**Kick-off memo: crop-spraying drone**

Spraying contractors treat terraces, orchards and wet paddies where a tractor can't go. They need a battery-powered multirotor drone that sprays these fields, which a crew of two can unload from a pickup, fill and fly.

**Volume and cost:** 30,000 a year. Aim for a factory cost under US$5,000 without the battery.

**Spraying**
- 40 L of liquid, 40 kg.
- At least 14 L/min in total, over a swath of at least 6 m from 3 m height.
- Droplet size adjustable in flight.

**Flight**
- 52 kg with battery and an empty tank.
- Structure good for 103 kg at 1.5 g.
- No more than 11 kW from the battery in a loaded hover.
- The failure of one motor must not lose the aircraft, even with a full tank.

**Battery:** our existing pack, 52.2 V, 30 Ah, 345 A, 12.1 kg. Its body is 140 mm long, 279 mm wide and 250 mm high, with a groove and a spring catch on each end of its width. It is changed from above, without tools.

**Size and handling**
- No more than 820 mm high when ready to fly, so that canisters can be emptied into it by hand.
- Packs down to 1.25 x 0.9 x 1.0 m for the pickup, without tools and with no hand force over 70 N.
- It must not take off if it is not fully locked open.

**Environment:** pesticide, liquid fertiliser, dust and mud. It is hosed down daily. Liquid must not reach the electronics.

**Sensing:** it follows terrain and sees obstacles ahead and behind, using our existing radar, camera and positioning modules.

Processes and suppliers are open.

The designer's answer:

I start with the loads. 103 kg at 1.5 g is 103 x 9.81 x 1.5 = 1,516 N, so four lifting corners take 380 N each. The pickup limits the folded length to 1.25 m, and one dead motor must not bring the drone down.

**Eight rotors on four arms**

Four single rotors would be cheapest, but one dead motor then leaves a corner without lift. Eight rotors in a flat ring survive that. With 1,372 mm propellers, though, the ring's radius is at least 686 / sin 22.5° = 1,793 mm, and such arms don't fold into 1.25 m. So I stack the rotors in four counter-rotating pairs, 243 mm apart.

The price is power. At 96 kg, 942 N over four discs of 1.48 m² needs an ideal 7.6 kW. The 11 kW limit therefore asks for 69% overall efficiency.

Each motor gets 11 / 8 = 1.4 kW. At an estimated 1,450 rpm that is at most 9 N m, against 12 N m rated and 20 N m peak. A 48 rpm/V outer-rotor motor runs at 2,500 rpm unloaded on 52.2 V, so it drives the blades directly, without a reducer. Two 6805 bearings, 24 mm apart, carry a hollow shaft.

**Folding past each other**

The arms fold by hand, the front pair back by 120° and the rear pair forward by 125°. On level side beams both arms of a side would want the same place. One would have to lie outboard of the other, and its folded pair of blades, some 157 mm across, would take the width from 0.78 m to about 1.09 m. So the beams climb 12° toward the tail and the hinge pins lean. Folded, the rear pods lie about 750 mm above the ground and the front pods about 360 mm.

An arm is a 50 x 46 mm carbon tube. At the sleeve's mouth, 615 mm from the rotor, the moment is 380 x 0.615 = 234 N m. With a section modulus of 3,480 mm³ that is 67 MPa. An aluminium tube of the same size would weigh 0.59 kg instead of 0.34 kg, and four of them would add 1 kg.

At the hinge the moment is 380 x 0.75 = 285 N m. Two bushes 53 mm apart turn it into 5.4 kN each. The fork's cheeks take 4.2 kN each some 7 mm further out, which bends the 12 mm pin to about 180 MPa. A 103 mm lever and a 57 mm link draw the sleeve against its stops and come to rest 3° past dead centre, where a clip backs them up. A turnbuckle sets the preload, so casting tolerances don't decide the hand force. A proximity switch sees the link's steel eye from 0.6 mm when the lever is shut. The flight controller refuses to start without all four signals.

**Frame**

The side beams are 70 x 26 mm extrusions in 6061-T6. An extrusion gives me a closed 30 mm cable duct at no extra cost, and ribs keep the frame's screws out of it. If I count no weight hung outboard, the beam's moment peaks at the tank's side load cells, at about 380 x 0.76 = 289 N m. Even with the forks' bolt holes taken out, that is 28 MPa. Sideways, a front rotor stands 686 mm outboard of the beam's middle, and 380 x 0.686 = 261 N m bends the 64 x 40 mm cross member to 30 MPa, its screw ports not counted.

Each hinge fork is die-cast. Two M6 screws, two M8 bolts and two 8 mm dowels hold it. The dowel holes are reamed through beam and fork together, which removes play at the root of a long arm.

**Tank, battery and balance**

The tank hangs between the beams with 6 mm of room on each side, and its shoulders rest on load cells. That keeps the top filler's cap at 800 mm. It is blown in one piece with a 3 mm wall, in HDPE, which resists the chemicals. My rough sum of its volume is 42 L.

The pack sits behind it, 177 mm aft of the middle, with the liquid about 85 mm forward. Liquid and pack together then pull the centre of mass about 13 mm forward when full. The pack alone pulls it about 38 mm aft when empty. The rotors stand 719 mm out, so trim costs some 5% of thrust.

The pack slides down between two flared guides onto a blade connector, and two spring catches hold it.

**Liquid**

Fixed nozzles tie droplet size to pressure. Spinning discs set it by speed, so I use two atomizers, whose 82 mm lower discs reach 60 m/s at the rim at 14,000 rpm. They hang under the rear rotors, 1.53 m apart, where the downwash spreads the spray. Each lance hangs on an 18 mm tube through the lower motor's hollow shaft, and hose and lead run inside it.

A diaphragm pump would pulse, and a shaft seal would wear in fertiliser. I choose two impeller pumps with magnetic couplings. At 7 L/min and 2 bar each delivers 23 W from a 60 W motor. The strainer unscrews from below and also drains the tank.

**What 30,000 a year and the cost aim decide**

- **Blades:** 480,000 a year, moulded in PA6-GF30. Laid-up carbon would be lighter and stiffer, but the cost aim rules out that much hand work. The eye stays almost solid: an estimated 2.8 kN pull over 155 mm² is 18 MPa.
- **Motor cages:** sawn from one extruded section and milled. The same piece serves above and below every arm.
- **Forks, sleeves, levers, motor bases, bells and controller cases:** die-cast A380, machined only on seats, bores and threads. The casting asks for draft and even walls.
- **Nose and tail shells:** moulded ASA, which stands sunlight.
- **Arm tubes, bearings, motors, valves, sensors and connectors:** bought.

**Power and leads**

Heavy trunks run through the beam ducts from the tail's power board to the nose's distribution board. Each motor has its own fuse and its own controller, which sits on the arm tube in the downwash. Two 6 mm² wires and a signal lead per controller pass a ribbed boot, loop round the hinge pin and enter the tube. The liquid hoses need no boot; they pass the rear hinges and enter the rear arms beside the wires. All boards are to be coated, and a bulkhead parts the nose from the front filler.

**Assembly and service**

Beams, members and forks come first, then guides and skids. Arms are built complete on the bench, pinned in, and their latches set. Boards and shells follow, then the tank with its pumps from above, and the battery last. The tank lifts out after unplugging one connector, the two side load cells' leads and two hoses. A controller or a blade is changed without opening the frame.

**Check against the brief**

The cut of 4 kg and the better blades asked for below aren't in the model yet, and must be made before dies and moulds are ordered. The shift of lift, the stop key and the landing on a pack warning lie in the flight controller and the pilot's remote; each must pass a test before release.

- **40 L:** not shown. My rough sum is about 42 L to the brim; the inner volume must be taken from the model.
- **14 L/min, 6 m swath, droplet control:** to be tested.
- **52 kg:** missed. I estimate 56 kg; the cast and moulded parts cost the difference. They must lose 4 kg; how thin their walls can go has to be worked out, and it may cost stiffness.
- **103 kg at 1.5 g:** met in the tube (67 MPa against some 300 for a carbon laminate), beam and cross member (30 against 240 MPa yield), and in the hinge pin (180 against 640) once its drawing calls for class 8.8. The cast forks and sleeves and the screwed frame corners are to be tested.
- **11 kW hover:** probably missed. An assumed figure of merit of 0.75, and 85% for motor and controller, turn the ideal 7.6 kW into 11.9 kW, or 11.2 kW without the extra 4 kg. The blades must become longer or more efficient.
- **One motor out:** to be tested. With a full tank the partner must give about 236 N, which I estimate is all it has. That would leave nothing for steering, so the flight controller moves lift to the other diagonal and lands: with 180 N each at the weak corner and its opposite, the other two give (942 - 2 x 180) / 2 = 291 N each.
- **Battery:** two thumb catches free it, but the fit isn't shown. The guides stand 279.4 mm apart for a 279 mm pack; the tolerances of frame, guides and pack must be added up. The flight controller holds the total current to 345 A.
- **820 mm high:** met, 800 mm.
- **Folded size:** met, about 1.1 x 0.78 x 0.9 m against 1.25 x 0.9 x 1.0 m, without tools.
- **70 N hand force:** to be tested; I expect 40 to 60 N at the latch. The pull that frees an arm from its cradle is still to be worked out.
- **Unloading by two:** to be tried, at 56 / 2 = 28 kg each, or 22 kg with the pack out.
- **No take-off unlocked:** four lock switches report the latches; the flight controller's interlock is to be tested.
- **Hosing down:** to be tested. The motors are open to air and rely on varnish and on sealed bearings, which must still be specified. The seams of nose and tail need gaskets, which aren't in the model yet.
- **Chemicals, dust and mud:** to be tested. If fertiliser attacks the bare aluminium cages or the zinc-plated hinge pins, they need anodising or stainless steel.
- **Sensing:** radars face front and rear, with cameras in the nose; terrain following and obstacle detection are to be tested.
- **Cost:** not costed; parts, tooling and labour must be summed before release. Moulded blades, shared cages, castings and extrusions serve it.

Four more weak spots remain. There is one battery, so a pack fault ends the flight; the flight controller lands at the first warning from the pack's gauge. The pack's button is the only stop switch on the drone, and it lies between turning blades, so the pilot's remote has a guarded stop key for all eight motors; that key needs the radio link, so the drone must still get a stop switch clear of the blades. A damaged fork must be replaced with its beam, or re-reamed. And the glass-filled blades are heavier than carbon ones, with freedom from flutter up to 2,500 rpm still to be proved.

design.py (build123d, millimetres) builds the pieces and their assembly, and ends with product, the parts list, where each made piece names the folder of its shop programs. Its other words: bodies: what moves as one, the first standing still; joins: how the copies of a body hold; joints: a tree, each at 0 in the pose drawn; flexible: thin and springy; stops: copies that meet at the end of a range; loops: pins that close a linkage; cables: drawn only; order: each copy with the way it comes from, and how far; show: about six seconds of the product at work; bends: pressed aside as the other moves; yearly: how many are made in a year; spec: the ratings, loads, sizes and flows of such a product; drives: what moves each axis; tools: tool points with their payload; balances: it walks, flies, swims or balances; tolerances: datums, sizes and fits that matter, by piece. Part 1 of 5:

FILE: design.py
"""Coaxial eight-rotor crop sprayer with folding arms and a 40 L tank. x forward, y left, z up."""
from collections import defaultdict
from functools import cache
from math import acos, atan2, copysign, cos, degrees, hypot, radians, sin, sqrt, tan

from build123d import *


# Frame
BEAM_Z, BEAM_SLOPE, BEAM_H, BEAM_W, BEAM_ENDS = 553, 12, 70, 26, (-318, 364)
BEAM_WEB, BEAM_FLANGE, BEAM_RIB, BEAM_DUCT = 4.5, 5, 2, 30  # two ribs part the cable duct from the cells that the frame's screws cross
FRAME_OUT = 180
FRAME_IN, BEAM_Y = FRAME_OUT - BEAM_W, FRAME_OUT - BEAM_W / 2
ENDS, SIDES = {"front": 1, "rear": -1}, {"left": 1, "right": -1}
MEMBER_AT, MEMBER_W, MEMBER_H, MEMBER_WALL = {"front": (325, 0, 484), "rear": (-272, 0, 611)}, 40, 64, 2.5
ROW_Z, PORT_X = 24, 13  # the screws of a frame corner stand in two rows along the beam
PORTS = [(x, row * ROW_Z - x * tan(radians(BEAM_SLOPE))) for x in (-PORT_X, PORT_X) for row in (1, -1)]  # M6 screw ports of the cross members
FORK_BOLT_X, FORK_DOWELS, FORK_DOWEL_D, FORK_DOWEL_L = -30, [(26, 1), (-46, -1)], 8, 32
FORK_DOWEL_SEAT = FORK_DOWEL_D - 0.02  # reamed through beam and fork once they are bolted; the dowels are pressed in from inside
HOOD_SCREW_Y, DECK_SCREW_Y, CASE_SCREW_Y, CASE_BOLT_Y, CELL_SCREW_Y = 100, 38, 75, 88, 14
CRADLE_ALONG, CRADLE_SEAT, CRADLE_R, CRADLE_W = 112, 40, 27, 28
CRADLE_SCREWS = [(48, 8), (65, -8)]
GUIDE_X, GUIDE_W, GUIDE_Z, GUIDE_DEPTH, GUIDE_SCREWS = -177, 64, (430, 674), 14.3, [(-20, 592), (20, 592)]
GUIDE_FLARE, RAIL_W, RAIL_Z, KEEPER_W, KEEPER_Z, CATCH = 5, 27, (453, 604, 632), 28, (638, 654), 4
BATTERY_L, BATTERY_W, BATTERY_Z = 140, 279, (445, 695)
CATCH_W, CATCH_Z, CATCH_TRAVEL = KEEPER_W - 4, (KEEPER_Z[0] + 1, KEEPER_Z[1] - 0.2), 7.5

# Skids
SKID_D, SKID_WALL, SKID_Y, SKID_Z, SKID_LEAN = 25, 2, 227, 16, 7
FOOT_X, RAKE = {"front": 278, "rear": -336}, {"front": 11, "rear": 21}
FOOT_R, HUMP_R, HUMP_H, HUMP_SLOPE = 90, 60, 83, 33
LEG_GAP, LEG_SOCKET_L, LEG_BOLT, LEG_SCREW_PITCH, LEG_FLANGE = 8, 62, 48, 86, 6.5
LEG_PLAY = 0.5  # room for a drawn tube's tolerance, its ovality and its paint
BAR_D, BAR_WALL, BAR_Z = 20, 1.5, {"front": 268, "rear": 250}
TEE_PEG = 44  # a screw through each clamp keys the crossbar
TEE_SKEW, TEE_SCREWS, FOOT_SCREW = 6.7, [(20, 23), (21, -19)], (10, 20)

# Arm folds
HINGE_AT = {"front": (300, 232, 499), "rear": (-247, 232, 601)}
HINGE_LEAN = {"front": (-0.08, -0.09), "rear": (-0.1, 0.115)}  # run of the pin in x and y for each mm of rise
ARM_HEADING, POD_ROLL = {"front": 56, "rear": 129}, {"front": 7, "rear": -3}
ARM_CONE, ARM_START, ARM_L, TUBE_D, TUBE_BORE, TUBE_PAST = 7, 60, 690, 50, 46, 36
SLEEVE_D, SLEEVE_L, SLEEVE_BORE, SLEEVE_FLOOR, CHEEK, CHEEK_T = 57, 75, 50.2, 6, 29.5, 6
FORK_TURN, FORK_IN, FORK_OUT, FORK_ROOT, FORK_DRAFT, FORK_BASE = 36, 30.1, 36.3, -66, 0.55, 7
FORK_RIB, FORK_FILLET, FORK_BOSS_D, FORK_BOSS_H = 1.5, 2, 14, 13.5
HEEL, LEVER_PIN, LINK_PIN = (14, -30), (20, -48), (66, -47.8)
LEVER_L, OVER_CENTRE = 103, 3  # the shut lever lies on the sleeve so many degrees past dead centre, and a clip backs it up
FOLD_SPRING = 0.15  # degrees that the open arm is drawn against its stops as the latch passes dead centre
# The link is two DIN 444 M6 eyes in a DIN 1479 nut. With the latch shut, the nut is turned until the pins' play is gone and then 30 degrees more
# (0.17 mm), so that the lever opens at 40 to 60 N; two lock nuts keep that setting
EYE_D, EYE_T, EYE_L, BUCKLE_L, LOCK_NUT_T = 14, 7, 25, 30, 3
CLIP_SEAT, CLIP_Z, CLIP_W, CLIP_SCREW_X = -31.5, -7, 8, 113
SPUR_AT, SENSOR_W, SENSOR_L = 46, 6, 25
SENSOR_GAP, SENSOR_Z = 0.6, 0.5  # the lock sensor lies beside the clip and faces the link's steel eye, which is in its reach only past dead centre
KEY_D, KEY_L, KEY_SEAT, SLEEVE_KEY, CAGE_KEY = 4, 6, 3.97, 30, -27  # dowels clock the tube in its sleeve, and the cages on the tube
HOLDER_AT, HOLDER_L = 75.5, 18
HINGE_D, BUSH_D, LATCH_D, DOWEL_SEAT, PIN_PLAY = 12, 14, 6, 5.97, 0.06
HINGE_PIN, LATCH_PIN, HINGE_FLATS = (HINGE_D, 8, 74.4), (LATCH_D, 5, 71.6), 17  # shank, thread and grip: the shanks fill both cheeks, and the washers seat on them

# Motor pods
CAGE_H, CAGE_L, CAGE_SLOT, CAGE_RAIL, CAGE_SCREW, POST_SCREW = 54, 66, 42, 10, (10, 34), (32, 46)
BASE_D, BASE_T, HUB_D, HUB_H = 112, 4, 44, 41  # hub
HUB_KNURL = (19, 32)  # bites into the stator between the two bearings
BEARING_BORE, BEARING_D, BEARING_W, BEARING_Z = 25, 37, 7, (10, 34)  # 6805
BEARING_SEAT, SHAFT_D = BEARING_D + 0.02, BEARING_BORE + 0.01  # 37 G7 with retaining compound, and 25 k5: only the inner rings are pressed
SPACER_RING = (28, BEARING_BORE + 0.2, BEARING_Z[1] - BEARING_Z[0] - BEARING_W)  # between the inner rings
STATOR_D, STATOR_H, STATOR_Z, TEETH, POLES = 100, 33, 10, 36, 42
BELL_D, BELL_BORE, BELL_Z, BELL_ROOF, BELL_TOP, BELL_HUB_D, BELL_HUB_TOP = 114, 110, 9, 48, 51, 36, 71
SHAFT_BORE, SHAFT_END, CLIP_T, CLIP_GROOVE = 20, 6.5, 1.2, 23.9  # DIN 471 groove
FAN_L, FAN_W, FAN_TOP, FAN_SCREW_Y = 152, 132, 60, 42
PIVOT_R, PIVOT_D, PIVOT_Z, WASHER_D, WASHER_T, ROOT_W, ROOT_T, CLAMP_T = 36, 12, 61, 28, 1.5, 32, 10, 7
WAVE_GAP = 0.7  # the screws clamp the sleeves, and a wave spring presses on the blade with 80 N
BLADE_Z, CLAMP_Z = PIVOT_Z + WASHER_T + ROOT_T / 2, PIVOT_Z + WASHER_T + ROOT_T + WAVE_GAP
BLADE_FOLD = 110  # a blade folds until its root meets the hub
ROOT_FULL, ROOT_L, ROOT_END = 32, 70, (0.7, 1.5)  # the neck bends once a turn, so the root runs out in it as a wedge
# The eye takes the blade's pull, so only a ring of thin pins cores it, and the pockets lie outboard of it and end on a ramp
ROOT_POCKET, ROOT_RAMP, ROOT_CORE, ROOT_PIN_D, ROOT_PIN_R, ROOT_PINS = 9.5, (30, 58), 7, 3, 11.2, range(61, 300, 34)
BLADE = [(27, 15, -15, 0, 0, 5.6, 0), (47, 21, -28, 2, 0.6, 6.2, 0), (85, 28, -44, 10.5, 2.6, 6.2, 1), (130, 31, -51, 18, 3.5, 6.4, 1.5),
         (185, 32, -53, 18.5, 3.4, 6.4, 3), (260, 29, -47, 16.5, 3, 6.4, 6), (350, 25, -39, 13.5, 2.4, 6.2, 11), (450, 20, -31, 11.5, 1.9, 5.6, 16.5),
         (550, 15, -25, 9.5, 1.5, 4.4, 22), (615, 10, -22, 8.5, 1.1, 3.1, 26), (650, -2, -20, 7, 0.5, 1.8, 28)]
BLADE_SECTION = [(0, 0.4), (0.06, 0.88), (0.16, 0.99), (0.35, 0.98), (0.53, 0.68), (0.75, 0.13), (1, 0)]  # parts of the chord and of the thickness
# Heading of each upper and lower rotor, and the way the upper one turns
ROTOR_POSE = {("front", "right"): (29, 7, 1), ("front", "left"): (43, 137, -1), ("rear", "right"): (-7, 105, -1), ("rear", "left"): (166, 157, 1)}
POD_ROWS = [(32, 10, 84, 69), (61, 0, 61.5, 61.5), (68, 0, 61.5, 61.5)]  # height, centre, half length, half width
POD_WALL, POD_SCREWS, CUFF_END = 2, [(-52, 47), (80, 18)], -90
ESC_X, ESC_L, ESC_W, ESC_SEAT, ESC_TOP, ESC_FIN, ESC_BOARD_Z, ESC_BOARD = -136, 126, 66, 30, 50, 8, 33, (118, 58)
ESC_SCREWS, SADDLE_SCREW, LENS_X = [(x, y) for x in (-54, 54) for y in (-24, 24)], (34, 30.5), -54
PCB_T, ELBOW_R, ELBOW_X, FITTING_D, PLUG_LEAD_Y = 1.6, 11, TUBE_PAST + 9, 14, 14
SOFT_HOSE_D, HOSE_D, CORE_D = 12, 10, 5  # soft hose 12 x 8 on beaded spigots, hose 10 x 7 in push-in ports, silicone wire of 6 mm2
BEAD_AT, HOSE_GRIP, CLAMP_AT = 11, 15, 7  # along a spigot

# Lances
STEM_D, STEM_WALL, STEM_Z, NECK_D, NECK_TOP, COLLAR_Z, COLLAR_H = 18, 1.5, (-39, -200), 34.8, -145.2, -172, 30
LANCE = [(21, -193), (-22, -190), (-88, -266), (-94, -320), (-14, -320), (-10, -228), (23, -222)]
LANCE_HALF, LANCE_WALL, LANCE_SCREWS, VALVE_AT = 21, 2.2, [(16.7, -204), (-16.7, -204), (-28, -300), (-78, -274)], (6, -256)  # the first two screws clamp the stem
SPINNER_X, SPINNER_Z, SPINNER_D, SPINNER_H, GUARD_D, DISC_D, FEED_R = -66, -383, 48, 63, 90, 82, 33
FEED_Z, FEED_FOOT, GUARD_H, DISC_SEAT = -6, 7, 12, -14.5  # under the motor; the discs throw below the guard's rim
VALVE_FOOT = 23

# Tank and pumps
TANK_WALL, TANK_ROUND, TANK_TOP, TANK_FLOOR, TANK_BACK, CELL_H, CELL_U = 3, 14, 756, 258, -52, 30, -42
NECK_Y, FILLER_D, FILLER_H, FILLER_HOLE, CAP_H, TOP_FILLER_X, FRONT_FILLER, FRONT_SLOPE = 66, 92, 30, 70, 26, 12, (243, 678), 68
TANK_PLUG_U, TANK_PLUG_SCREW = -104, -31
OUTLET_X, LEVEL_Y, LUG_W, LUG_Z, CAP_TWIST = 14, 50, 14, 13.55, 25
SADDLE_L, SADDLE_SUNK, CELL_FOOT = 54, 8, 33  # the side load cells stand in pockets of the shoulders, which keep the tank from sliding
METER_HALF = 65  # the flow meter and two spacers tie the pump brackets together, so that neither pump can leave the outlet
PUMP_AT, PUMP_OUT_R, PUMP_SCREW_R, PUMP_FLANGE = (-38, METER_HALF + 6.4, 214), 19, 33, 76
STRAINER_Z, STRAINER_THREAD, LEVEL_Z, LEVEL_THREAD, SEAL_DEPTH = 190, 24, TANK_FLOOR - 12, 12, 1.6
METER_AT, METER_SCREW, METER_PORT = (-76, 345), 14, 10

# Nose and tail
SHELL_WALL, SHELL_ROUND, NOSE_SEAM, NOSE_FLOOR, SHELL_Y = 2.5, 12, 436, 408, 166
NOSE_ROOF = (NOSE_SEAM, 0, 596), (0.118, 0, 1)
RADAR_D, RADAR_X, RADAR_SEAT, RADAR_BASE, RADAR_H, RADAR_SCREW_R, REAR_RADAR = 98, 379, 609, 18, 133, 30, (-388, 72, 164)
LAMP_AT, LAMP_FACES, LAMP_PITCH, PLINTH_H = (494, 122, 536), (0.75, 0.66, -0.08), 29, 1.5
STEREO_AT, STEREO_LOOKS, COVER_SCREWS = (466, 66, 586), (0.7, 0, 0.7), [(s * y, z) for y, z in ((152, 512), (104, 589)) for s in (1, -1)]
CAMERA_AT, GIMBAL_SCREW, DOWN_BAR_X, DOWN_BAR_SCREW, ROD_AT = (440, 0, 366), (398, 14), 455, 42, (378, 122)
BOOT_AT, BOOT_D, BOOT_OUT, BOOT_SCREW = {"front": (413, 484), "rear": (-360, 600)}, 24, 33.5, 14
TAIL_Z, TAIL_TOP, TAIL_LEAN, TAIL_CORNER, RTK_AT, RTK_SEAT = (546, 656), 680, 0.01, 122, (-284, 160), 694
NOSE_BOARD_X, NOSE_BOARD_Z, MODULE_Y, MAIN_BOARD, MODULE_BOARD = 359, 463, 92, (96, 96), (68, 68)
POWER_BOARD, POWER_AT = (80, 180), (-345, 0, 558)
# On the left half of each end's board: the trunk's plus and minus; the two motors' fused plus, and their minus
TRUNK_STUDS = {"front": [(9.5, 38), (29.5, 38)], "rear": [(11, 0), (-11, 0)]}  # in the tail they share the battery leads' terminals
ARM_STUDS = {"front": [(7, 7), (21, 7), (38.5, 19)], "rear": [(8, 48), (22, 48), (-9, 34)]}
BATTERY_LEAD_D, BATTERY_LEAD_Y, SERVICE_PORT, TAIL_PORT, PORT_D = 11, 11, (51.5, 441), (98, 568), 14  # each port passes its lead's plugs
DRAIN_D, BULKHEAD_X = 4, 306
TRUNK_PORT, TRUNK_WAY = {"front": (374, 156.3, 474), "rear": (-325, 153.92, 620)}, {"front": (0.7, -1, 0), "rear": (-1, -1, 0.03)}
TRUNK_PORT_D, TRUNK_D, SIGNAL_D, LEAD_D, WIRE_D = 22, 9, 5, 4, 2.5
TRUNK_LANES = [(4.6, -2), (-4.6, -2), (0, 3.6)]  # plus, minus and signal lead: up and outward from the duct's middle

LEAD_IN = 0.5
CORNER_R, RIB_R, SHUT_OFF = 1.2, 0.8, 3  # mouldings: radius between walls and at the roots of ribs, and the lean of open ends
SLIT = 0.25  # each half of a split clamp stands so far off its middle

CUT, KEEP = Mode.SUBTRACT, Mode.INTERSECT
UP, DOWN = (0, 0, 1), (0, 0, -1)


# ---------------------------------------------------------------- sketches and features

def polar(r, angle):
    return r * cos(radians(angle)), r * sin(radians(angle))


def circle_of(r, count, start=0):
    return [polar(r, start + 360 * k / count) for k in range(count)]


def rect(length, width, x=0, y=0):
    return [(x + a * length / 2, y + b * width / 2) for a, b in ((1, 1), (-1, 1), (-1, -1), (1, -1))]


def both_y(points):
    """An outline from its half on +y."""
    return points + [(x, -y) for x, y in reversed(points)]


def sketch(points, r=0):
    """A polygon with its corners rounded."""
    area = sum(a[0] * b[1] - a[1] * b[0] for a, b in zip(points, points[1:] + points[:1]))
    with BuildSketch() as s:
        Polygon(*(points if area > 0 else points[::-1]), align=None)
        if r:
            fillet(s.vertices(), r)
    return s.sketch.face()


def oval(length, width):
    with BuildSketch() as s:
        SlotOverall(length, width)
    return s.sketch.face()


def prism(outline, z, h, draft=0, r=0, mode=Mode.ADD, on=Plane.XY, at=(Location(),)):
    """Extrudes an outline from z by h (downward if negative), narrowing by the draft."""
    face = outline if isinstance(outline, Face) else sketch(outline, r)
    h = round(h, 4)
    solid = Solid.extrude_taper(face, (0, 0, abs(h)), draft) if draft else Solid.extrude(face, (0, 0, abs(h)))
    solid = solid.mirror(Plane.XY) if h < 0 else solid
    add([on.location * place * Pos(0, 0, z) * solid for place in at], mode=mode)


def post(d, z, h, draft=0, at=((0, 0),), mode=Mode.ADD, on=Plane.XY):
    """Round bosses or cored holes, d across at z, narrowing over h (downward if negative)."""
    planes = [Plane((x, y, z), x_dir=(1, 0, 0), z_dir=(0, 0, h)) for x, y in at]
    tip = d / 2 - abs(h) * tan(radians(draft))
    add([on.location * (Solid.make_cone(d / 2, tip, abs(h), p) if draft else Solid.make_cylinder(d / 2, abs(h), p)) for p in planes], mode=mode)


def block(x, y, z, r=0, mode=Mode.ADD):
    prism(rect(x[1] - x[0], y[1] - y[0], sum(x) / 2, sum(y) / 2), z[0], z[1] - z[0], r=r, mode=mode)


def turned(profile, mode=Mode.ADD, on=Plane.XY):
    """Revolves a profile of (radius, z)."""
    add(on.location * Solid.revolve(Plane.XZ * sketch(profile), 360, Axis.Z), mode=mode)


def trim(plane):
    """Cuts away all that lies behind the plane."""
    prism(rect(3000, 3000), 0, -1500, mode=CUT, on=plane)


def rims(body, *places):
    """The round edges about z at these (radius, z)."""
    circles = body.edges().filter_by(GeomType.CIRCLE)
    return [e for e in circles if any(abs(e.radius - r) + (e.arc_center - Vector(0, 0, z)).length < 0.01 for r, z in places)]


def roots(body, z):
    """Where the last feature meets the face at z."""
    return body.edges(Select.LAST).filter_by(Plane.XY).filter_by_position(Axis.Z, z - 0.01, z + 0.01)


def spigot(on, foot=1):
    """For a soft hose; its clamp sits between the foot and the bead."""
    turned([(0, 0), (5.6, 0), (5.5, foot), (4.5, foot + 0.6), (4.5, foot + BEAD_AT - 0.5), (5.2, foot + BEAD_AT), (4.2, foot + HOSE_GRIP), (0, foot + HOSE_GRIP)], on=on)


def turns(count, start=0):
    return [Rot(0, 0, start + 360 * k / count) for k in range(count)]


def hole(at, along, d, depth, **more):
    """A drilled hole; more: tap and tap_depth, ream, countersink."""
    return dict(at=tuple(Vector(at)), along=tuple(Vector(along).normalized()), d=d, depth=depth, **more)


def drill(holes):
    for size, deep in (("d", "depth"), ("ream", "depth"), ("tap", "tap_depth")):
        tools = [Solid.make_cylinder(h[size] / 2, h[deep], Plane(h["at"], z_dir=h["along"])) for h in holes if size in h]
        if tools:
            add(tools, mode=CUT)
    for h in holes:
        if "countersink" in h:
            post(h["countersink"], 0, h["countersink"] / 4, 45, mode=CUT, on=Plane(h["at"], z_dir=h["along"]))


def faceted(facets, r, inset=0):
    """The convex body behind the facets (point, outward normal), its edges rounded to r, less an even inset."""
    core = Solid.make_box(2400, 2400, 2400, Plane((-1200, -1200, -800)))
    for point, normal in facets:
        core = core.split(Plane(point, z_dir=normal).offset(-r), Keep.BOTTOM)
    return core.solid().offset_3d([], r - inset, kind=Kind.ARC)


def paired(facets):
    return facets + [((p[0], -p[1], p[2]), (n[0], -n[1], n[2])) for p, n in facets if n[1]]


def other_hand(piece):
    with BuildPart() as p:
        add(piece.mirror(Plane.XZ))
    return p.part


# ---------------------------------------------------------------- where the links lie (on the left side)

def frame(origin, x, z):
    z = Vector(z).normalized()
    return Plane(origin, x_dir=Vector(x) - z * z.dot(Vector(x)), z_dir=z).location


def point(place, *p):
    return (place * Pos(*p)).position


def way(place, *v):
    return point(place, *(v or UP)) - place.position


def sided(place, side):
    """The same place on either side, for a piece that is symmetric or mirrored about its XZ plane."""
    return frame(*(Vector(v.X, v.Y * SIDES[side], v.Z) for v in (place.position, way(place, 1, 0, 0), way(place))))


FLIP = Rot(180, 0, 0)
BEAM = Pos(0, BEAM_Y, BEAM_Z) * Rot(0, BEAM_SLOPE, 0)
TUBE = Pos(ARM_START, 0, 0) * Rot(0, 90 + ARM_CONE, 0)  # in the hinge's frame, z along the arm
FORK = frame((0, 0, 0), (*polar(1, FORK_TURN - 90), 0), (*polar(1, FORK_TURN), 0))  # z away from the beam, x toward the lever
LEVER_ANGLE = degrees(atan2(LINK_PIN[1] - LEVER_PIN[1], LINK_PIN[0] - LEVER_PIN[0])) + OVER_CENTRE
LEVER = Pos(*LEVER_PIN) * Rot(0, 0, LEVER_ANGLE) * Rot(90, 0, 0)  # z away from the arm
KNEE = point(LEVER, LEVER_L, 0, 0)
LINK_L = (KNEE - Vector(*LINK_PIN)).length
LINK = frame((*LINK_PIN, 0), KNEE - Vector(*LINK_PIN), UP)
SENSOR_TIP, SENSOR_SEAT = KNEE.X + SENSOR_W / 2, KNEE.Y + EYE_D / 2 + SENSOR_GAP + SENSOR_W
LOCK_SENSOR = Pos(SENSOR_TIP, SENSOR_SEAT - SENSOR_W / 2, SENSOR_Z) * Rot(0, 90, 0)  # on the sleeve, under the knee
SKID = Pos(0, SKID_Y, SKID_Z) * Rot(SKID_LEAN, 0, 0)
ESC = Pos(ESC_X, 0, 0) * Rot(-90, 0, 0)  # in the pod's frame
PUMP = frame(PUMP_AT, (1, 0, 0), (0, 1, 0))
FILLERS = [Pos(TOP_FILLER_X, NECK_Y, TANK_TOP), Pos(FRONT_FILLER[0], NECK_Y, FRONT_FILLER[1]) * Rot(0, FRONT_SLOPE, 0)]
TANK_PLUG = BEAM * Pos(TANK_PLUG_U, 0, -BEAM_H / 2)
SHOULDER = Plane(BEAM * Pos(0, -BEAM_Y, BEAM_H / 2 + CELL_H))
HOOD_SEAM = Plane(BEAM * Pos(0, -BEAM_Y, BEAM_H / 2 + 3))
LAMP = frame(LAMP_AT, (-LAMP_FACES[1], LAMP_FACES[0], 0), LAMP_FACES) * Pos(0, 0, PLINTH_H)
STEREO = frame(STEREO_AT, (0, 1, 0), STEREO_LOOKS)
DOWN_BAR = frame((DOWN_BAR_X, 0, NOSE_FLOOR + 0.02 * (DOWN_BAR_X - NOSE_SEAM)), (0, 1, 0), (-0.02, 0, 1))
NOSE_BACK, TAIL_FRONT = MEMBER_AT["front"][0] + MEMBER_W / 2, MEMBER_AT["rear"][0] - MEMBER_W / 2
DECK_TOP = {end: at[2] + MEMBER_H / 2 for end, at in MEMBER_AT.items()}


def member(end):
    return Pos(MEMBER_AT[end])


def corner(end, out, row):
    """On the beam's outer face, so far outboard of the cross member; row 1 is the one that lies between the fork's cheeks."""
    (x, _, z), k = MEMBER_AT[end], ENDS[end]
    return frame((x + k * out, FRAME_OUT, z + k * (row * ROW_Z - out * tan(radians(BEAM_SLOPE)))), (1, 0, 0), (0, 1, 0))


def corner_fixings(end):
    """Screws through fork and beam into the member, screws sunk in the beam, bolts from inside into the fork, and dowels."""
    ports = [[corner(end, x, row) for x in (-PORT_X, PORT_X)] for row in (1, -1)]
    return *ports, [corner(end, FORK_BOLT_X, row) for row in (1, -1)], [corner(end, *at) for at in FORK_DOWELS]


def hinge(end):
    """x along the open arm, which folds toward +y; the rear hinge is the front one upside down."""
    return frame(HINGE_AT[end], (*polar(1, ARM_HEADING[end]), 0), Vector(*HINGE_LEAN[end], 1) * ENDS[end])


def pod(end):
    """x out along the arm, z up the rotor axis."""
    tube = hinge(end) * TUBE
    out = way(tube)
    return frame(point(tube, 0, 0, ARM_L), out, Vector(UP) - out * out.Z) * Rot(POD_ROLL[end], 0, 0)


@cache
def fold_angle(end):
    """The arm folds until its tube meets the cradle."""
    low, high = 100, 140
    while high - low > 0.001:
        mid = (low + high) / 2
        tube = hinge(end) * Rot(0, 0, mid) * TUBE
        flank = point(tube, 0, 0, CRADLE_ALONG - CRADLE_W / 2).Y - TUBE_D / 2 / sqrt(1 - way(tube).Y ** 2)
        low, high = (mid, high) if flank > FRAME_OUT + CRADLE_SEAT else (low, mid)
    return round(low, 2)


def knee_swing(end):
    """How far the link turns on the lever, from the shut latch over dead centre to the folded arm."""
    spans = [(point(Rot(0, 0, fold), *LINK_PIN) - Vector(*LEVER_PIN)).length for fold in (0, fold_angle(end))]
    return -int(100 * sum(degrees(acos((LEVER_L ** 2 + LINK_L ** 2 - span ** 2) / (2 * LEVER_L * LINK_L))) for span in spans)) / 100


def cradle(end, side):
    """x out from the beam's face, y from the folded tube toward the beam."""
    tube = hinge(end) * Rot(0, 0, fold_angle(end)) * TUBE
    at, along, s = point(tube, 0, 0, CRADLE_ALONG), way(tube), SIDES[side]
    return frame((at.X, FRAME_OUT * s, at.Z), (0, s, 0), (-along.X * s, 0, -along.Z * s))


def leg(end):
    """From the foot's bend, z up the leg."""
    return SKID * Pos(FOOT_X[end], 0, FOOT_R) * Rot(0, -ENDS[end] * RAKE[end], 0) * Pos(ENDS[end] * FOOT_R, 0, 0)


def leg_length(end):
    return (point(BEAM, 0, 0, -BEAM_H / 2) - leg(end).position).dot(way(BEAM)) / way(leg(end)).dot(way(BEAM))


def leg_socket(end):
    """Under the beam, z down the leg."""
    return leg(end) * Pos(0, 0, leg_length(end)) * Rot(0, 180, 0)


def leg_screws(end):
    u = (BEAM.inverse() * leg_socket(end)).position.X
    return [BEAM * Pos(u + k * LEG_SCREW_PITCH / 2, 0, -BEAM_H / 2) * FLIP for k in (-1, 1)]


def tee_centre(end):
    return point(leg(end), 0, 0, (BAR_Z[end] - leg(end).position.Z) / way(leg(end)).Z)


def tee_clamp(end):
    """y along the leg, z square to the split."""
    up = way(leg(end))
    return frame(tee_centre(end), Vector(0, -1, 0) + up * up.Y, up) * Rot(90, 0, 0)


def bar_length(end):
    return round(2 * tee_centre(end).Y - SKID_D - 5)


def shell_side(end):
    """The flank of the nose or tail case: a point on it and its normal."""
    return ((NOSE_SEAM, SHELL_Y, 490), (-0.02, 1, 0.03)) if end == "front" else ((0, SHELL_Y, TAIL_Z[1]), (0, 1, -0.03))


def boot(end):
    """On that flank: z outward, x away from the hinge."""
    (p, n), (x, z) = shell_side(end), BOOT_AT[end]
    return frame((x, p[1] - n[0] * (x - p[0]) - n[2] * (z - p[2]), z), (ENDS[end], 0, 0), n)


def trunk_port(end):
    """On the case's corner: z inward, x up."""
    return frame(TRUNK_PORT[end], UP, TRUNK_WAY[end])


def board_holes(size):
    return rect(size[0] - 10, size[1] - 10)


def nose_board(y):
    return frame((NOSE_BOARD_X, y, NOSE_BOARD_Z), (0, 1, 0), (1, 0, 0))


# ---------------------------------------------------------------- frame and skids

def beam_section():
    cell = (BEAM_H - BEAM_DUCT) / 2 - BEAM_FLANGE - BEAM_RIB
    with BuildSketch() as s:
        RectangleRounded(BEAM_W, BEAM_H, 2)
        RectangleRounded(BEAM_W - 2 * BEAM_WEB, BEAM_DUCT, 0.5, mode=CUT)
        with GridLocations(0, BEAM_DUCT + 2 * BEAM_RIB + cell, 1, 2):
            RectangleRounded(BEAM_W - 2 * BEAM_WEB, cell, 1, mode=CUT)
    return s.sketch.face()


def beam_holes(side):
    s, back, holes = SIDES[side], sided(BEAM, side).inverse(), []
    for end in ENDS:
        through, sunk, bolts, dowels = ([(back * sided(at, side)).position for at in places] for places in corner_fixings(end))
        holes += [hole(at, (0, -s, 0), d, BEAM_W + 4) for places, d in ((through + sunk, 6.6), (bolts, 8.5)) for at in places]
        holes += [hole(at, (0, -s, 0), 11, BEAM_WEB + 5) for at in sunk]
        holes += [hole(at, (0, -s, 0), FORK_DOWEL_D - 0.2, BEAM_W + 4, ream=FORK_DOWEL_SEAT) for at in dowels]
        holes += [hole(point(back * cradle(end, side), 0, y, z), (0, -s, 0), 3.3, 8, tap=4, tap_depth=6) for y, z in CRADLE_SCREWS]
        holes += [hole((BEAM.inverse() * at).position, UP, 4.2, 10, tap=5, tap_depth=7) for at in leg_screws(end)]
    holes += [hole(point(back, GUIDE_X + x, s * FRAME_IN, z), (0, s, 0), 3.3, 8, tap=4, tap_depth=6) for x, z in GUIDE_SCREWS]
    holes += [hole((TANK_PLUG_U + TANK_PLUG_SCREW, 0, -BEAM_H / 2), UP, 3.3, 10)] * (side == "left")
    return holes + [hole((CELL_U + u, 0, BEAM_H / 2), DOWN, 4.2, 10, tap=5, tap_depth=7) for u in (-CELL_FOOT, CELL_FOOT)]


def make_side_beam(side):
    with BuildPart() as p:
        extrude(Plane.YZ.offset(BEAM_ENDS[0]) * beam_section(), BEAM_ENDS[1] - BEAM_ENDS[0])
        drill(beam_holes(side))
    return p.part


def make_duct_bush():
    # Caps the beam's end and keeps the cables off its edges
    wide = BEAM_W - 2 * BEAM_WEB
    with BuildPart() as p:
        prism(rect(BEAM_H - 2, BEAM_W - 1), 0, -1.5, 2, r=2)
        prism(rect(BEAM_DUCT + 0.4, wide + 0.4), 0, 5, 1, r=0.7)
        prism(rect(BEAM_DUCT - 2, wide - 2), -1.5, 6.5, 1, r=3, mode=CUT)
    return p.part


def member_section():
    with BuildSketch() as s:
        outline = RectangleRounded(MEMBER_H, MEMBER_W, 3)
        RectangleRounded(MEMBER_H - 2 * MEMBER_WALL, MEMBER_W - 2 * MEMBER_WALL, 1, mode=CUT)
        add([sketch(rect(4, 8, MEMBER_H / 2 - 3), 1)] + [sketch(rect(8, 4, 0, k * (MEMBER_W / 2 - 3)), 1) for k in (1, -1)])  # lands for the screws
        with Locations([(z, x) for x, z in PORTS]):
            Circle(5.8)
            Circle(2.5, mode=CUT)
        add(outline, mode=KEEP)
    return s.sketch.face()


def member_holes():
    holes = [hole((x, s * FRAME_IN, z), (0, -s, 0), 5, 22, tap=6, tap_depth=18) for x, z in PORTS for s in (1, -1)]
    for s in (1, -1):
        holes += [hole((0, s * y, MEMBER_H / 2), DOWN, 3.3, 8) for y in (HOOD_SCREW_Y, DECK_SCREW_Y)]
        holes += [hole((k * MEMBER_W / 2, s * y, 0), (-k, 0, 0), 3.3, 8) for k, y in ((1, CASE_SCREW_Y), (-1, CELL_SCREW_Y))]
        holes += [hole((MEMBER_W / 2, s * CASE_BOLT_Y, 0), (-1, 0, 0), 4.5, MEMBER_W + 3)]
    return holes


def make_cross_member():
    with BuildPart() as p:
        extrude(Plane.ZX * member_section(), FRAME_IN, both=True)
        drill(member_holes())
    return p.part


def fork_face(half, z):
    """Half the fork's inner (FORK_IN) or outer width at z."""
    return half + (z - FORK_ROOT) * tan(radians(FORK_DRAFT)) * (1 if half == FORK_IN else -1)


def fork_seat(end):
    """The beam's outer face, in the fork's frame."""
    return Plane((hinge(end) * FORK).inverse() * frame((HINGE_AT[end][0], FRAME_OUT, HINGE_AT[end][2]), (1, 0, 0), (0, 1, 0)))


def fork_holes(end):
    back, pin = (hinge(end) * FORK).inverse(), point(FORK.inverse(), *LEVER_PIN)
    through, _, bolts, dowels = ([(back * at).position for at in places] for places in corner_fixings(end))
    out, face = way(back, 0, 1, 0), fork_face(FORK_OUT + FORK_RIB, -HINGE_D)
    holes = [hole((0, s * face, 0), (0, -s, 0), HINGE_D - 0.2, 14, ream=HINGE_D, countersink=HINGE_D + 2 * LEAD_IN) for s in (1, -1)]
    holes += [hole((pin.X, s * FORK_OUT, pin.Z), (0, -s, 0), LATCH_D - 0.2, 10, ream=LATCH_D, countersink=LATCH_D + 1.6) for s in (1, -1)]
    holes += [hole(at, out, 6.6, FORK_BASE + 3) for at in through] + [hole(at - out, out, 6.8, FORK_BOSS_H + 7, tap=8, tap_depth=FORK_BOSS_H + 4.5) for at in bolts]
    return holes + [hole(at, out, FORK_DOWEL_D - 0.2, FORK_BASE + 4, ream=FORK_DOWEL_SEAT) for at in dowels]


def fork_casting(end):
    seat, heel = fork_seat(end), point(FORK.inverse(), *HEEL)
    with BuildPart() as room:
        prism(rect(200, 2 * fork_face(FORK_IN, 30)), 30, -100, FORK_DRAFT)
        trim(seat.offset(FORK_BASE))
        fillet(room.faces().sort_by(Axis.Z)[0].edges().sort_by(SortBy.LENGTH)[-2:], FORK_FILLET)
    with BuildPart() as foot:
        prism([(-33, -44), (-16, -41), (-13, -25), (50, 20), (44, 50), (25, 47), (22, 28), (-33, 32)], FORK_ROOT, 30, 1, r=5)
        trim(-seat.offset(FORK_BASE))
    with BuildPart() as p:
        prism(rect(200, 2 * FORK_OUT), FORK_ROOT, 90, FORK_DRAFT)
        for x, width in ((0, 26), (24, 4), (37, 4)):  # ribs on the cheeks
            prism(rect(width, 2 * (FORK_OUT + FORK_RIB), x), FORK_ROOT, 90, FORK_DRAFT)
        prism([(-20.1, -90), (-19, 19), (14, 19), (62.4, -4), (63.2, -90)], -50, 100, r=14, mode=KEEP, on=Plane.XZ)
        add(room.part, mode=CUT)
        add(foot.part)
        prism(rect(6, 10), FORK_ROOT, heel.Z - FORK_ROOT - 0.04, 0.6, at=[Pos(heel.X - 4.7, y) for y in (-28.5, 28.5)])  # stops of the open arm, less the paint
        for x, y, z in (point((hinge(end) * FORK).inverse() * at, 0, 0, FORK_BOSS_H / 2) for at in corner_fixings(end)[2]):
            top, reach = z + FORK_BOSS_H / 2, FORK_IN - abs(y)
            post(FORK_BOSS_D + 0.8, FORK_ROOT, top - FORK_ROOT, 1, at=[(x, y)])
            prism(rect(3.6, reach + 2, x, y + copysign(reach / 2 + 1, y)), FORK_ROOT, top - 1 - FORK_ROOT, 1)  # ties the boss to its cheek
            post(min(5.6, 2 * reach), top, FORK_ROOT - top, 0.6, at=[(x, y)], mode=CUT)
        trim(seat)
    return p.part


@cache
def make_hinge_fork(end):
    with BuildPart() as p:
        add(fork_casting(end))
        drill(fork_holes(end))
    return p.part


def leg_seat(end):
    """The beam's underside, in the leg socket's frame."""
    return Plane(leg_socket(end).inverse() * leg_screws(end)[0])


def leg_socket_holes(end):
    places = [leg_socket(end).inverse() * at for at in leg_screws(end)]
    return [hole((0, 0, LEG_SOCKET_L), DOWN, SKID_D + LEG_PLAY, LEG_SOCKET_L + 16), hole((0, 18, LEG_BOLT), (0, -1, 0), 5.3, 38)] + [hole(at.position, way(at), 5.5, LEG_FLANGE + 3.5) for at in places]


def leg_socket_casting(end):
    a, b = sorted((point(leg_socket(end).inverse() * at, 0, 0, 3) for at in leg_screws(end)), key=lambda v: v.X)
    with BuildPart() as p:
        prism([(a.X - 10, a.Y - 9), (-8, -20), (8, -20), (b.X + 10, b.Y - 9), (b.X + 10, b.Y + 9), (8, 20), (-8, 20), (a.X - 10, a.Y + 9)], -32, 68, 0.55, r=5)
        prism(rect(400, 400), 0, LEG_FLANGE, mode=KEEP, on=leg_seat(end))
        post(34, -12, LEG_SOCKET_L + 12, 0.7)
        with BuildSketch(Plane.XY.offset(-20)):
            add(sketch([(a.X - a.Z / 4 + 1, -2.2), (b.X + b.Z / 4 - 1, -2.2), (b.X + b.Z / 4 - 1, 2.2), (a.X - a.Z / 4 + 1, 2.2)]))
        with BuildSketch(Plane.XY.offset(LEG_SOCKET_L - 4)):
            add(sketch([(-18, -1.3), (18, -1.3), (18, 1.3), (-18, 1.3)]))
        loft(ruled=True)
        post(SKID_D - 0.5, LEG_SOCKET_L, -LEG_SOCKET_L - 22, 0.55, mode=CUT)
        trim(leg_seat(end))
    return p.part


@cache
def make_leg_socket(end):
    with BuildPart() as p:
        add(leg_socket_casting(end))
        drill(leg_socket_holes(end))
    return p.part


def skid_runs():
    """From the top of the front leg: straight, then the bend's angle and radius."""
    drop = 1 - cos(radians(HUMP_SLOPE))
    ramp = (HUMP_H - (FOOT_R + HUMP_R) * drop) / sin(radians(HUMP_SLOPE))
    flat = FOOT_X["front"] - FOOT_X["rear"] - 2 * ((FOOT_R + HUMP_R) * sin(radians(HUMP_SLOPE)) + ramp * cos(radians(HUMP_SLOPE)))
    return [(leg_length("front") - LEG_GAP, -90 - RAKE["front"] - HUMP_SLOPE, FOOT_R), (ramp, HUMP_SLOPE, HUMP_R), (flat, HUMP_SLOPE, HUMP_R),
            (ramp, -90 - RAKE["rear"] - HUMP_SLOPE, FOOT_R), (leg_length("rear") - LEG_GAP, 0, 0)]


def skid_holes():
    return [hole(point(SKID.inverse() * leg_socket(end), 0, 14, LEG_BOLT), (0, -1, 0), 5.5, 30) for end in ENDS]


def make_skid():
    start = SKID.inverse() * leg_socket("front") * Pos(0, 0, LEG_GAP)
    at, heading = Vector(start.position.X, start.position.Z), Vector(way(start).X, way(start).Z)
    with BuildPart() as p:
        with BuildLine() as path:
            for straight, angle, radius in skid_runs():
                at = Line(at, at + heading * straight) @ 1
                if angle:
                    centre = at + heading.rotate(Axis.Z, 90 if angle > 0 else -90) * radius
                    arc = [centre + (at - centre).rotate(Axis.Z, angle * k / 2) for k in range(3)]
                    at = ThreePointArc(*arc) @ 1
                    heading = heading.rotate(Axis.Z, angle)
        for radius, mode in ((SKID_D / 2, Mode.ADD), (SKID_D / 2 - SKID_WALL, CUT)):
            with BuildSketch(Plane(start)):
                Circle(radius)
            sweep(path=Plane.XZ * path.wire(), mode=mode)
        drill(skid_holes())
    return p.part


def bar_holes(end):
    across = way(tee_clamp(end))
    holes = [hole(Vector(0, s * (tee_centre(end).Y - TEE_PEG), 0) - across * BAR_D / 2, across, 3.8, BAR_D + 3) for s in (1, -1)]
    return holes + [hole((0, REAR_RADAR[1] + 13, BAR_D / 2), DOWN, 2.7, 5)] * (end == "rear")


def make_crossbar(end):
    with BuildPart() as p:
        with BuildSketch(Plane.XZ):
            Circle(BAR_D / 2)
            Circle(BAR_D / 2 - BAR_WALL, mode=CUT)
        extrude(amount=bar_length(end) / 2, both=True)
        drill(bar_holes(end))
    return p.part


TEE_KEY, TEE_BOSS = polar(TEE_PEG, TEE_SKEW), 14


def tee_body(inset=0):
    branch = Plane((0, 0, 0), z_dir=(*polar(1, TEE_SKEW), 0))
    with BuildPart() as p:
        post(SKID_D + 6 - 2 * inset, -80, 160, on=Plane.XZ)
        post(BAR_D + 6 - 2 * inset + 0.3, 0, 90, on=branch)
        if not inset:
            prism([(0, -38), (15, -38), (40, -8), (40, 16), (15, 40), (0, 40)], 0, 3, 2)
            prism(rect(70, 84, 15), 0, 20, 2, mode=KEEP)
    return p.part


def make_tee_clamp(threaded):
    """One half of the clamp between leg and crossbar; the screws cut their thread in the other half."""
    with BuildPart() as p:
        add(tee_body())
        post(8, 0, 9 if threaded else 4, 1, at=TEE_SCREWS)
        post(8.4, 6, (19 if threaded else TEE_BOSS) - 6, 1, at=[TEE_KEY])
        add(tee_body(3), mode=CUT)
        post(2.8 if threaded else 3.9, 0, 10, 0.5, at=TEE_SCREWS, mode=CUT)
        post(2.8 if threaded else 3.9, 9, 10, 0.5, at=[TEE_KEY], mode=CUT)
        trim(Plane.XY.offset(SLIT))
    return other_hand(p.part) if threaded else p.part


FOOT_BORE = SKID_D + 0.04


def foot_body():
    with BuildPart() as p:
        with Locations((0, FOOT_R)):
            Torus(FOOT_R, SKID_Z)
        prism(rect(34, 18, 0, 17), 0, 3, 2, r=5)
        prism([(-24, -20), (24, -20), (16, 30), (-16, 30)], 0, 20, 2, mode=KEEP)
    return p.part


def make_foot():
    x, y = FOOT_SCREW
    with BuildPart() as p:
        add(foot_body())
        post(8, 0, 9, 1, at=[(-x, y)])
        post(8, 0, 4, 1, at=[(x, y)])
        with Locations((0, FOOT_R)):
            Torus(FOOT_R, FOOT_BORE / 2, mode=CUT)
        post(2.8, 0, 10, 0.5, at=[(-x, y)], mode=CUT)
        post(3.9, 0, 10, 0.5, at=[(x, y)], mode=CUT)
        trim(Plane.XY.offset(SLIT))
    return p.part


CRADLE_HOLES = [hole((-1, y, z), (1, 0, 0), 4.5, 7) for y, z in CRADLE_SCREWS]


def cradle_moulding():
    centre, half = CRADLE_SEAT + CRADLE_R, CRADLE_W / 2
    with BuildPart() as p:
        post(2 * CRADLE_R + 6.4, 0, half, 0.6, at=[(centre, 0)])
        post(2 * CRADLE_R + 20, 0, 1.4, at=[(centre, 0)])
        prism([(2, 80), (2, 34), (22, 22), (32, -8), (centre, 0), (centre, 36), (29, 45), (9, 80)], 0, 1.4)
        prism(rect(3.4, 50, 1.7, 57), 0, half, 0.55)
        web = p.faces().filter_by(Plane.XY).sort_by(Axis.Z)[1]
        fillet([*web.inner_wires()[0].edges(), web.edges().sort_by(Axis.X)[0]], CORNER_R)
        prism(rect(8, 2, CRADLE_R + 5.5), 0, half - 3, 0.6, at=[Pos(centre, 0) * Rot(0, 0, a) for a in range(105, 270, 25)])
        post(2 * CRADLE_R + 0.3, half, -half, 0.6, at=[(centre, 0)], mode=CUT)
        prism(rect(100, 200, centre - 47), 0, half, 2, mode=KEEP)
        for k, length in ((1, 26), (-1, 16)):  # lips that lead the tube in
            prism(rect(length, 3.2, length / 2), 0, half, 0.6, r=1.2, at=[Pos(centre, k * (CRADLE_R + 1.7)) * Rot(0, 0, 14 * k)])
        mirror(about=Plane.XY)
    return p.part


def make_arm_cradle():
    with BuildPart() as p:
        add(cradle_moulding())
        drill(CRADLE_HOLES)
    return p.part


def make_cradle_liner():
    """Soft; its two steep-backed noses close 2.4 mm a side behind the folded tube, and the cradle springs with them."""
    centre, nose = CRADLE_SEAT + CRADLE_R, [(1, 25.2), (6, 24.3), (9.4, 22.6), (11, 22.6), (16, 28), (15.5, 30.9), (2.5, 27.7), (1, 26.5)]
    with BuildPart() as p:
        post(2 * CRADLE_R, 0, 5, 0.6, at=[(centre, 0)])
        post(TUBE_D - 0.4, 5, -5, 0.6, at=[(centre - 0.7, 0)], mode=CUT)
        prism(rect(100, 200, centre - 47), 0, 5, 2, mode=KEEP)
        for k in (1, -1):
            prism([(centre + x, k * y) for x, y in nose], 0, 5, 0.6)
        mirror(about=Plane.XY)
    return p.part


def guide_body(inset=0):
    """Its top leans away from the pack, to lead it in."""
    height, middle = GUIDE_Z[1] - GUIDE_Z[0], sum(GUIDE_Z) / 2
    with BuildPart() as p:
        prism(rect(GUIDE_W - 2 * inset, height - 2 * inset, 0, middle), 0, GUIDE_DEPTH - inset, 1.5, r=6 - inset)
        trim(Plane((0, GUIDE_Z[1], GUIDE_DEPTH - GUIDE_FLARE), z_dir=(0, -1, -3)).offset(inset))
    return p.part


def make_battery_guide():
    (low, knee, tip), half = RAIL_Z, RAIL_W / 2
    window = KEEPER_Z[1] - KEEPER_Z[0], 0, sum(KEEPER_Z) / 2
    with BuildPart() as ribs:
        prism(rect(1.8, KEEPER_Z[0] - GUIDE_Z[0], 0, (KEEPER_Z[0] + GUIDE_Z[0]) / 2), GUIDE_DEPTH - 1, 1 - GUIDE_DEPTH, 0.6)
        prism(rect(GUIDE_W - 3, 1.8), GUIDE_DEPTH - 1, 1 - GUIDE_DEPTH, 0.6, at=[Pos(0, z) for z in range(470, 640, 50)])
        prism(rect(KEEPER_W + 5, window[0] + 5, *window[1:]), GUIDE_DEPTH, -GUIDE_DEPTH, 0.6)
        post(15, GUIDE_DEPTH, -GUIDE_DEPTH, 1.5, at=GUIDE_SCREWS)
    with BuildPart() as room:
        add(guide_body(2.5))
        fillet(room.faces().sort_by(Axis.Z)[-2:].edges(), CORNER_R)
    with BuildPart() as p:
        add(guide_body())
        add(room.part - ribs.part, mode=CUT)
        prism(rect(KEEPER_W, *window), GUIDE_DEPTH, -GUIDE_DEPTH, 0.6, r=1.5, mode=CUT)  # the pack's catch hooks under this window's lintel
        post(10.5, GUIDE_DEPTH, 3.5 - GUIDE_DEPTH, 1.5, at=GUIDE_SCREWS, mode=CUT)
        post(4.5, 0, 4, 0.6, at=GUIDE_SCREWS, mode=CUT)
        rail = [(2, tip), (half, knee), (half, low), (half - 2.4, low), (half - 2.4, knee - 0.5), (1, tip - 4)]  # the rails meet in a point that finds the pack's groove
        prism(rail + [(-x, z) for x, z in reversed(rail)], GUIDE_DEPTH, 5, 1, r=1)
        fillet(roots(p, GUIDE_DEPTH), CORNER_R / 2)
        prism(rect(60, 3.2, 0, BATTERY_Z[0] - 1.6), GUIDE_DEPTH, 16, 0.55)  # ledge
        fillet(roots(p, GUIDE_DEPTH), CORNER_R)
        prism(rect(2.2, 9, 0, BATTERY_Z[0] - 6.5), GUIDE_DEPTH, 13, 1, at=[Pos(x, 0) for x in (-27, -9, 9, 27)])
    return p.part


# ---------------------------------------------------------------- arm root and latch

def sleeve_cores():
    """The hollows: the tube's seat with the cable way, and the box between the cheeks, which is open toward the lever."""
    with BuildPart() as seat:
        post(SLEEVE_BORE - 0.5, SLEEVE_L, SLEEVE_FLOOR - SLEEVE_L, 0.55, on=Plane(TUBE))
        post(43, SLEEVE_FLOOR, -16, 2, on=Plane(TUBE))
    with BuildPart() as box:
        for far, depth in ((ARM_START - 1, 54), (HEEL[0] + 2, 62)):
            prism(rect(far + 21, 2 * (CHEEK - CHEEK_T) + 1, (far - 21) / 2), 31, -depth, 0.6, on=Plane.XZ)
    return seat.part - box.part, box.part


def sleeve_key(end):
    """On the tube's bore, z outward. Each sleeve has a hole for a front arm's dowel and one for a rear arm's."""
    return pod(end) * Pos(SLEEVE_KEY - ARM_L, -TUBE_BORE / 2 + 0.4, 0) * Rot(90, 0, 0)


SLEEVE_HOLES = [hole((0, 0, s * CHEEK), (0, 0, -s), BUSH_D - 0.5, 13, ream=BUSH_D, countersink=BUSH_D + 2 * LEAD_IN) for s in (1, -1)]
SLEEVE_HOLES += [hole((*LINK_PIN, 10), DOWN, LATCH_D - 0.2, 24, ream=DOWEL_SEAT), hole((CLIP_SCREW_X, CLIP_SEAT, CLIP_Z), (0, 1, 0), 2.5, 10, tap=3, tap_depth=8)]
SLEEVE_HOLES += [hole(point(at, 0, 0, KEY_L), -way(at), KEY_D - 0.2, 7, ream=KEY_SEAT) for at in (hinge(end).inverse() * sleeve_key(end) for end in ENDS)]


def sleeve_block():
    """The hinge's end, before the box between its cheeks is cored."""
    heel_end = (HEEL[0] - 17 * sin(radians(FORK_TURN)), HEEL[1] + 17 * cos(radians(FORK_TURN)))
    face = ARM_START + 2.5
    with BuildPart() as p:
        prism([heel_end, HEEL, (face - 0.4, -30), (face, 0), (face - 0.4, 30), (12, 30), (-10, 13)], -CHEEK, 2 * CHEEK)
        post(36, -CHEEK, 2 * CHEEK)
        with BuildPart(mode=KEEP):
            for h in (40, -40):
                prism(rect(200, 2 * CHEEK), 0, h, 0.55, on=Plane.XZ)
    return p.part

def sleeve_casting():
    with BuildPart() as p:
        add(sleeve_block())
        prism(rect(38, 48, 39), -30, 4, 3, r=2, mode=CUT, on=Plane.XZ)  # ribbed panel
        for angle, length in ((0, 41), (90, 51), (52, 61), (-52, 61)):
            prism(rect(length, 2.2), -25.5, -4, 3, on=Plane.XZ, at=[Pos(39, 0) * Rot(0, 0, angle)])
        with BuildPart():
            turned([(0, -6), (SLEEVE_D / 2 - 2, -6), (SLEEVE_D / 2 - 2, 3), (SLEEVE_D / 2, 7), (SLEEVE_D / 2, SLEEVE_L - 4.5),
                    (SLEEVE_D / 2 + 1.5, SLEEVE_L - 3.5), (SLEEVE_D / 2 + 1.5, SLEEVE_L - 1), (SLEEVE_D / 2, SLEEVE_L), (0, SLEEVE_L)], on=Plane(TUBE))
            trim(Plane.YZ.offset(ARM_START))
        with BuildPart():  # the link's lugs
            prism(rect(60, 4.6, LINK_PIN[0]), 25, 30, 0.55, on=Plane.XZ, at=[Pos(0, z) for z in (-6, 6)])
            prism([(ARM_START - 1, -18), (LINK_PIN[0] - 6.4, LINK_PIN[1] - 7), (LINK_PIN[0] + 6, LINK_PIN[1] - 7), (LINK_PIN[0] + 16, -18)], -10, 20, r=4, mode=KEEP)
        prism(rect(18, CLIP_W, CLIP_SCREW_X + 5, CLIP_Z), 26, -CLIP_SEAT - 26, 2, on=Plane.XZ)
        prism(rect(SENSOR_L, SENSOR_W + 2, SENSOR_TIP - SENSOR_L / 2, SENSOR_Z - 0.5), 24, -SENSOR_SEAT - 24, 2, on=Plane.XZ)
        add(list(sleeve_cores()), mode=CUT)
    return p.part


@cache
def make_root_sleeve():
    with BuildPart() as p:
        add(sleeve_casting())
        post(SLEEVE_BORE, SLEEVE_FLOOR, SLEEVE_L, mode=CUT, on=Plane(TUBE))
        post(SLEEVE_BORE + 1.6, SLEEVE_L, -1, 45, mode=CUT, on=Plane(TUBE))
        drill(SLEEVE_HOLES)
    return p.part


LEVER_HOLES = [hole((0, s * 31, 0), (0, -s, 0), LATCH_D - 0.2, 8, ream=LATCH_D + 0.02) for s in (1, -1)] + [hole((LEVER_L, 17, 0), (0, -1, 0), LATCH_D - 0.2, 38, ream=DOWEL_SEAT)]


def lever_body(inset=0):
    with BuildPart() as p:
        prism(both_y([(-9 + inset, 30.3 - inset), (12, 30.3 - inset), (68, 15 - inset), (150 - inset, 15 - inset)]), -7, 21.5 - inset, 1, r=5 - inset)
    return p.part


def finger_room():
    with BuildPart() as p:
        prism([(113, -8), (123, 5), (181, 11), (181, -8)], -60, 120, on=Plane.XZ)
    return p.part


def lever_casting():
    pad = point(LEVER.inverse() * TUBE, 0, -SLEEVE_D / 2, SPUR_AT)
    with BuildPart() as p:
        add(lever_body())
        fillet(p.edges().group_by(Axis.Z)[-1], 2)
        add(lever_body(3), mode=CUT)
        add(finger_room(), mode=CUT)
        prism(rect(3, 6.6), 12.5, pad.Z - 12.5 + 0.03, 0.6, at=[Pos(pad.X - 1.3, y) for y in (-9.7, 9.7)])  # spurs that lie on the sleeve
    return p.part


def make_latch_lever():
    with BuildPart() as p:
        add(lever_casting())
        drill(LEVER_HOLES)
    return p.part


def clip_moulding():
    """Its jaws snap over the knee dowel. The origin is under that dowel, y points at it."""
    high, r = CLIP_SEAT - KNEE.Y, LATCH_D / 2
    jaw = [(r + 0.1, 1), (r + 1.6, 1), (r + 1.3, high + 0.8), (r + 0.6, high + 2.5), (r + 1.7, high + 4.6), (r + 0.6, high + 5.2), (r - 0.9, high + 2.4), (r - 0.2, high + 0.3)]
    with BuildPart() as p:
        prism(rect(18.4, 1.6, -4.6, 0.8), 0, CLIP_W / 2, 0.52)
        for k in (1, -1):
            prism([(k * x, y) for x, y in jaw], 0, 2.9, r=0.4)
        mirror(about=Plane.XY)
    return p.part


CLIP_HOLES = [hole((CLIP_SCREW_X - KNEE.X, 0, 0), (0, 1, 0), 3.2, 3)]


def make_lever_clip():
    with BuildPart() as p:
        add(clip_moulding())
        drill(CLIP_HOLES)
    return p.part


HOLDER_SCREW = (-32, 4.5, HOLDER_L / 2)
HOLDER_HOLES = [hole(Vector(HOLDER_SCREW) + (0, 0.2, 0), (0, -1, 0), d, depth) for d, depth in ((2.3, 15), (3.2, 4.5))]


def holder_moulding():
    """A slit ring on the arm tube with a finger for the folded blades. z along the tube, x up."""
    x, y, _ = HOLDER_SCREW
    with BuildPart() as p:
        post(TUBE_D + 6.4, 0, HOLDER_L, 0.6)
        prism([(26, -12), (42.5, -16), (40, 22), (44, 30), (41.5, 31.5), (36.8, 22.5), (39, -12), (26, -8.5)], 0, HOLDER_L, 0.55, r=1)
        prism(rect(11, 2 * y + 2.16, x + 1, -1), 0, HOLDER_L, 0.52, r=1)
        post(TUBE_D + 0.36, HOLDER_L, -HOLDER_L, 0.52, mode=CUT)
        prism(rect(20, 1.9, x), HOLDER_L, -HOLDER_L, 0.52, mode=CUT)
    return p.part


def make_blade_holder():
    with BuildPart() as p:
        add(holder_moulding())
        drill(HOLDER_HOLES)
    return p.part


PIN_HEAD = 3.5


def pin_profile(d, thread, grip):
    """A shouldered pin with a lead-in, head on z = 0."""
    r, head, tip = (d - PIN_PLAY) / 2, 0.75 * d + 1, -grip - thread - 4
    return [(0, tip), (thread / 2, tip), (thread / 2, -grip), (r - d / 20, -grip), (r, 1 - grip), (r, 0), (head, 0), (head, PIN_HEAD - 1), (head - 1.6, PIN_HEAD), (0, PIN_HEAD)]


def make_hinge_pin():
    with BuildPart() as p:
        turned(pin_profile(*HINGE_PIN))
        prism(circle_of(HINGE_FLATS / sqrt(3), 6), -100, 110, mode=KEEP)
    return p.part


def make_lever_pin():
    with BuildPart() as p:
        turned(pin_profile(*LATCH_PIN))
        prism(circle_of(4 / sqrt(3), 6), PIN_HEAD - 2.6, 3, mode=CUT)
    return p.part


# ---------------------------------------------------------------- motor pods and propellers

def cage_section():
    with BuildSketch() as s:
        add(sketch([(-43, 0.5), (43, 0.5), (43, CAGE_RAIL + 1), (31, 32), (39, 41), (39, CAGE_H), (-39, CAGE_H), (-39, 41), (-31, 32), (-43, CAGE_RAIL + 1)], 1))
        Circle(TUBE_D / 2, mode=CUT)
        add(sketch([(-17, 50), (17, 50), (0, 30)], 2), mode=CUT)
        for k in (1, -1):
            add(sketch([(k * 4, 29), (k * 22, 50), (k * 28, 35), (k * 21, 22)], 2), mode=CUT)
            add(sketch([(k * 24, 19), (k * 29, 28), (k * 38, 13), (k * 27, 13)], 1.6), mode=CUT)
            with Locations((k * POST_SCREW[0], POST_SCREW[1])):
                Circle(2.75, mode=CUT)
    return s.sketch.face()


def make_motor_cage():
    x, y = CAGE_SCREW
    with BuildPart() as p:
        extrude(Plane.YZ * cage_section(), CAGE_L / 2, both=True)
        prism(rect(CAGE_SLOT, 100), CAGE_RAIL, CAGE_H, mode=CUT)
        post(5.5, 0, CAGE_RAIL, at=[(x, y), (-x, y)], mode=CUT)
        post(5, 0, CAGE_RAIL, at=[(x, -y), (-x, -y)], mode=CUT)  # M5
        post(KEY_SEAT, 0, TUBE_D / 2 + 9, at=[(CAGE_KEY, 0)], mode=CUT)
    return p.part


BASE_HOLES = [hole((k * CAGE_SLOT / 2, s * POST_SCREW[0], POST_SCREW[1] - CAGE_H), (-k, 0, 0), 4.2, 11, tap=5, tap_depth=8) for k in (1, -1) for s in (1, -1)]
BASE_BORE, CAST_STOCK = 34, 0.5


def base_casting():
    low, high = BEARING_Z[0] + BEARING_W - CAST_STOCK, BEARING_Z[1] + CAST_STOCK
    seat, hub, rim = BEARING_D / 2 - CAST_STOCK, HUB_D / 2 + CAST_STOCK, BASE_D / 2
    with BuildPart() as p:
        turned([(seat, 0), (rim, 0), (rim - 0.2, 6), (rim - 2.4, 6), (rim - 3, BASE_T), (25, BASE_T), (23.8, BASE_T + 1), (23.6, STATOR_Z + CAST_STOCK),
                (hub + 0.3, STATOR_Z + CAST_STOCK), (hub - 0.1, HUB_H + CAST_STOCK), (seat, HUB_H + CAST_STOCK), (seat - 0.2, high), (BASE_BORE / 2 + 0.3, high),
                (BASE_BORE / 2, low), (seat - 0.3, low)])
        post(14, BASE_T, -BASE_T, 3, at=[polar(42, a) for a in (0, 30, 90, 150, 180, 210, 270, 330)], mode=CUT)  # air and phase leads
        prism(rect(6.4, 12), 0, -14, 0.55, at=[Pos(k * (CAGE_SLOT / 2 - 3.2), s * POST_SCREW[0]) for k in (1, -1) for s in (1, -1)])
    return p.part
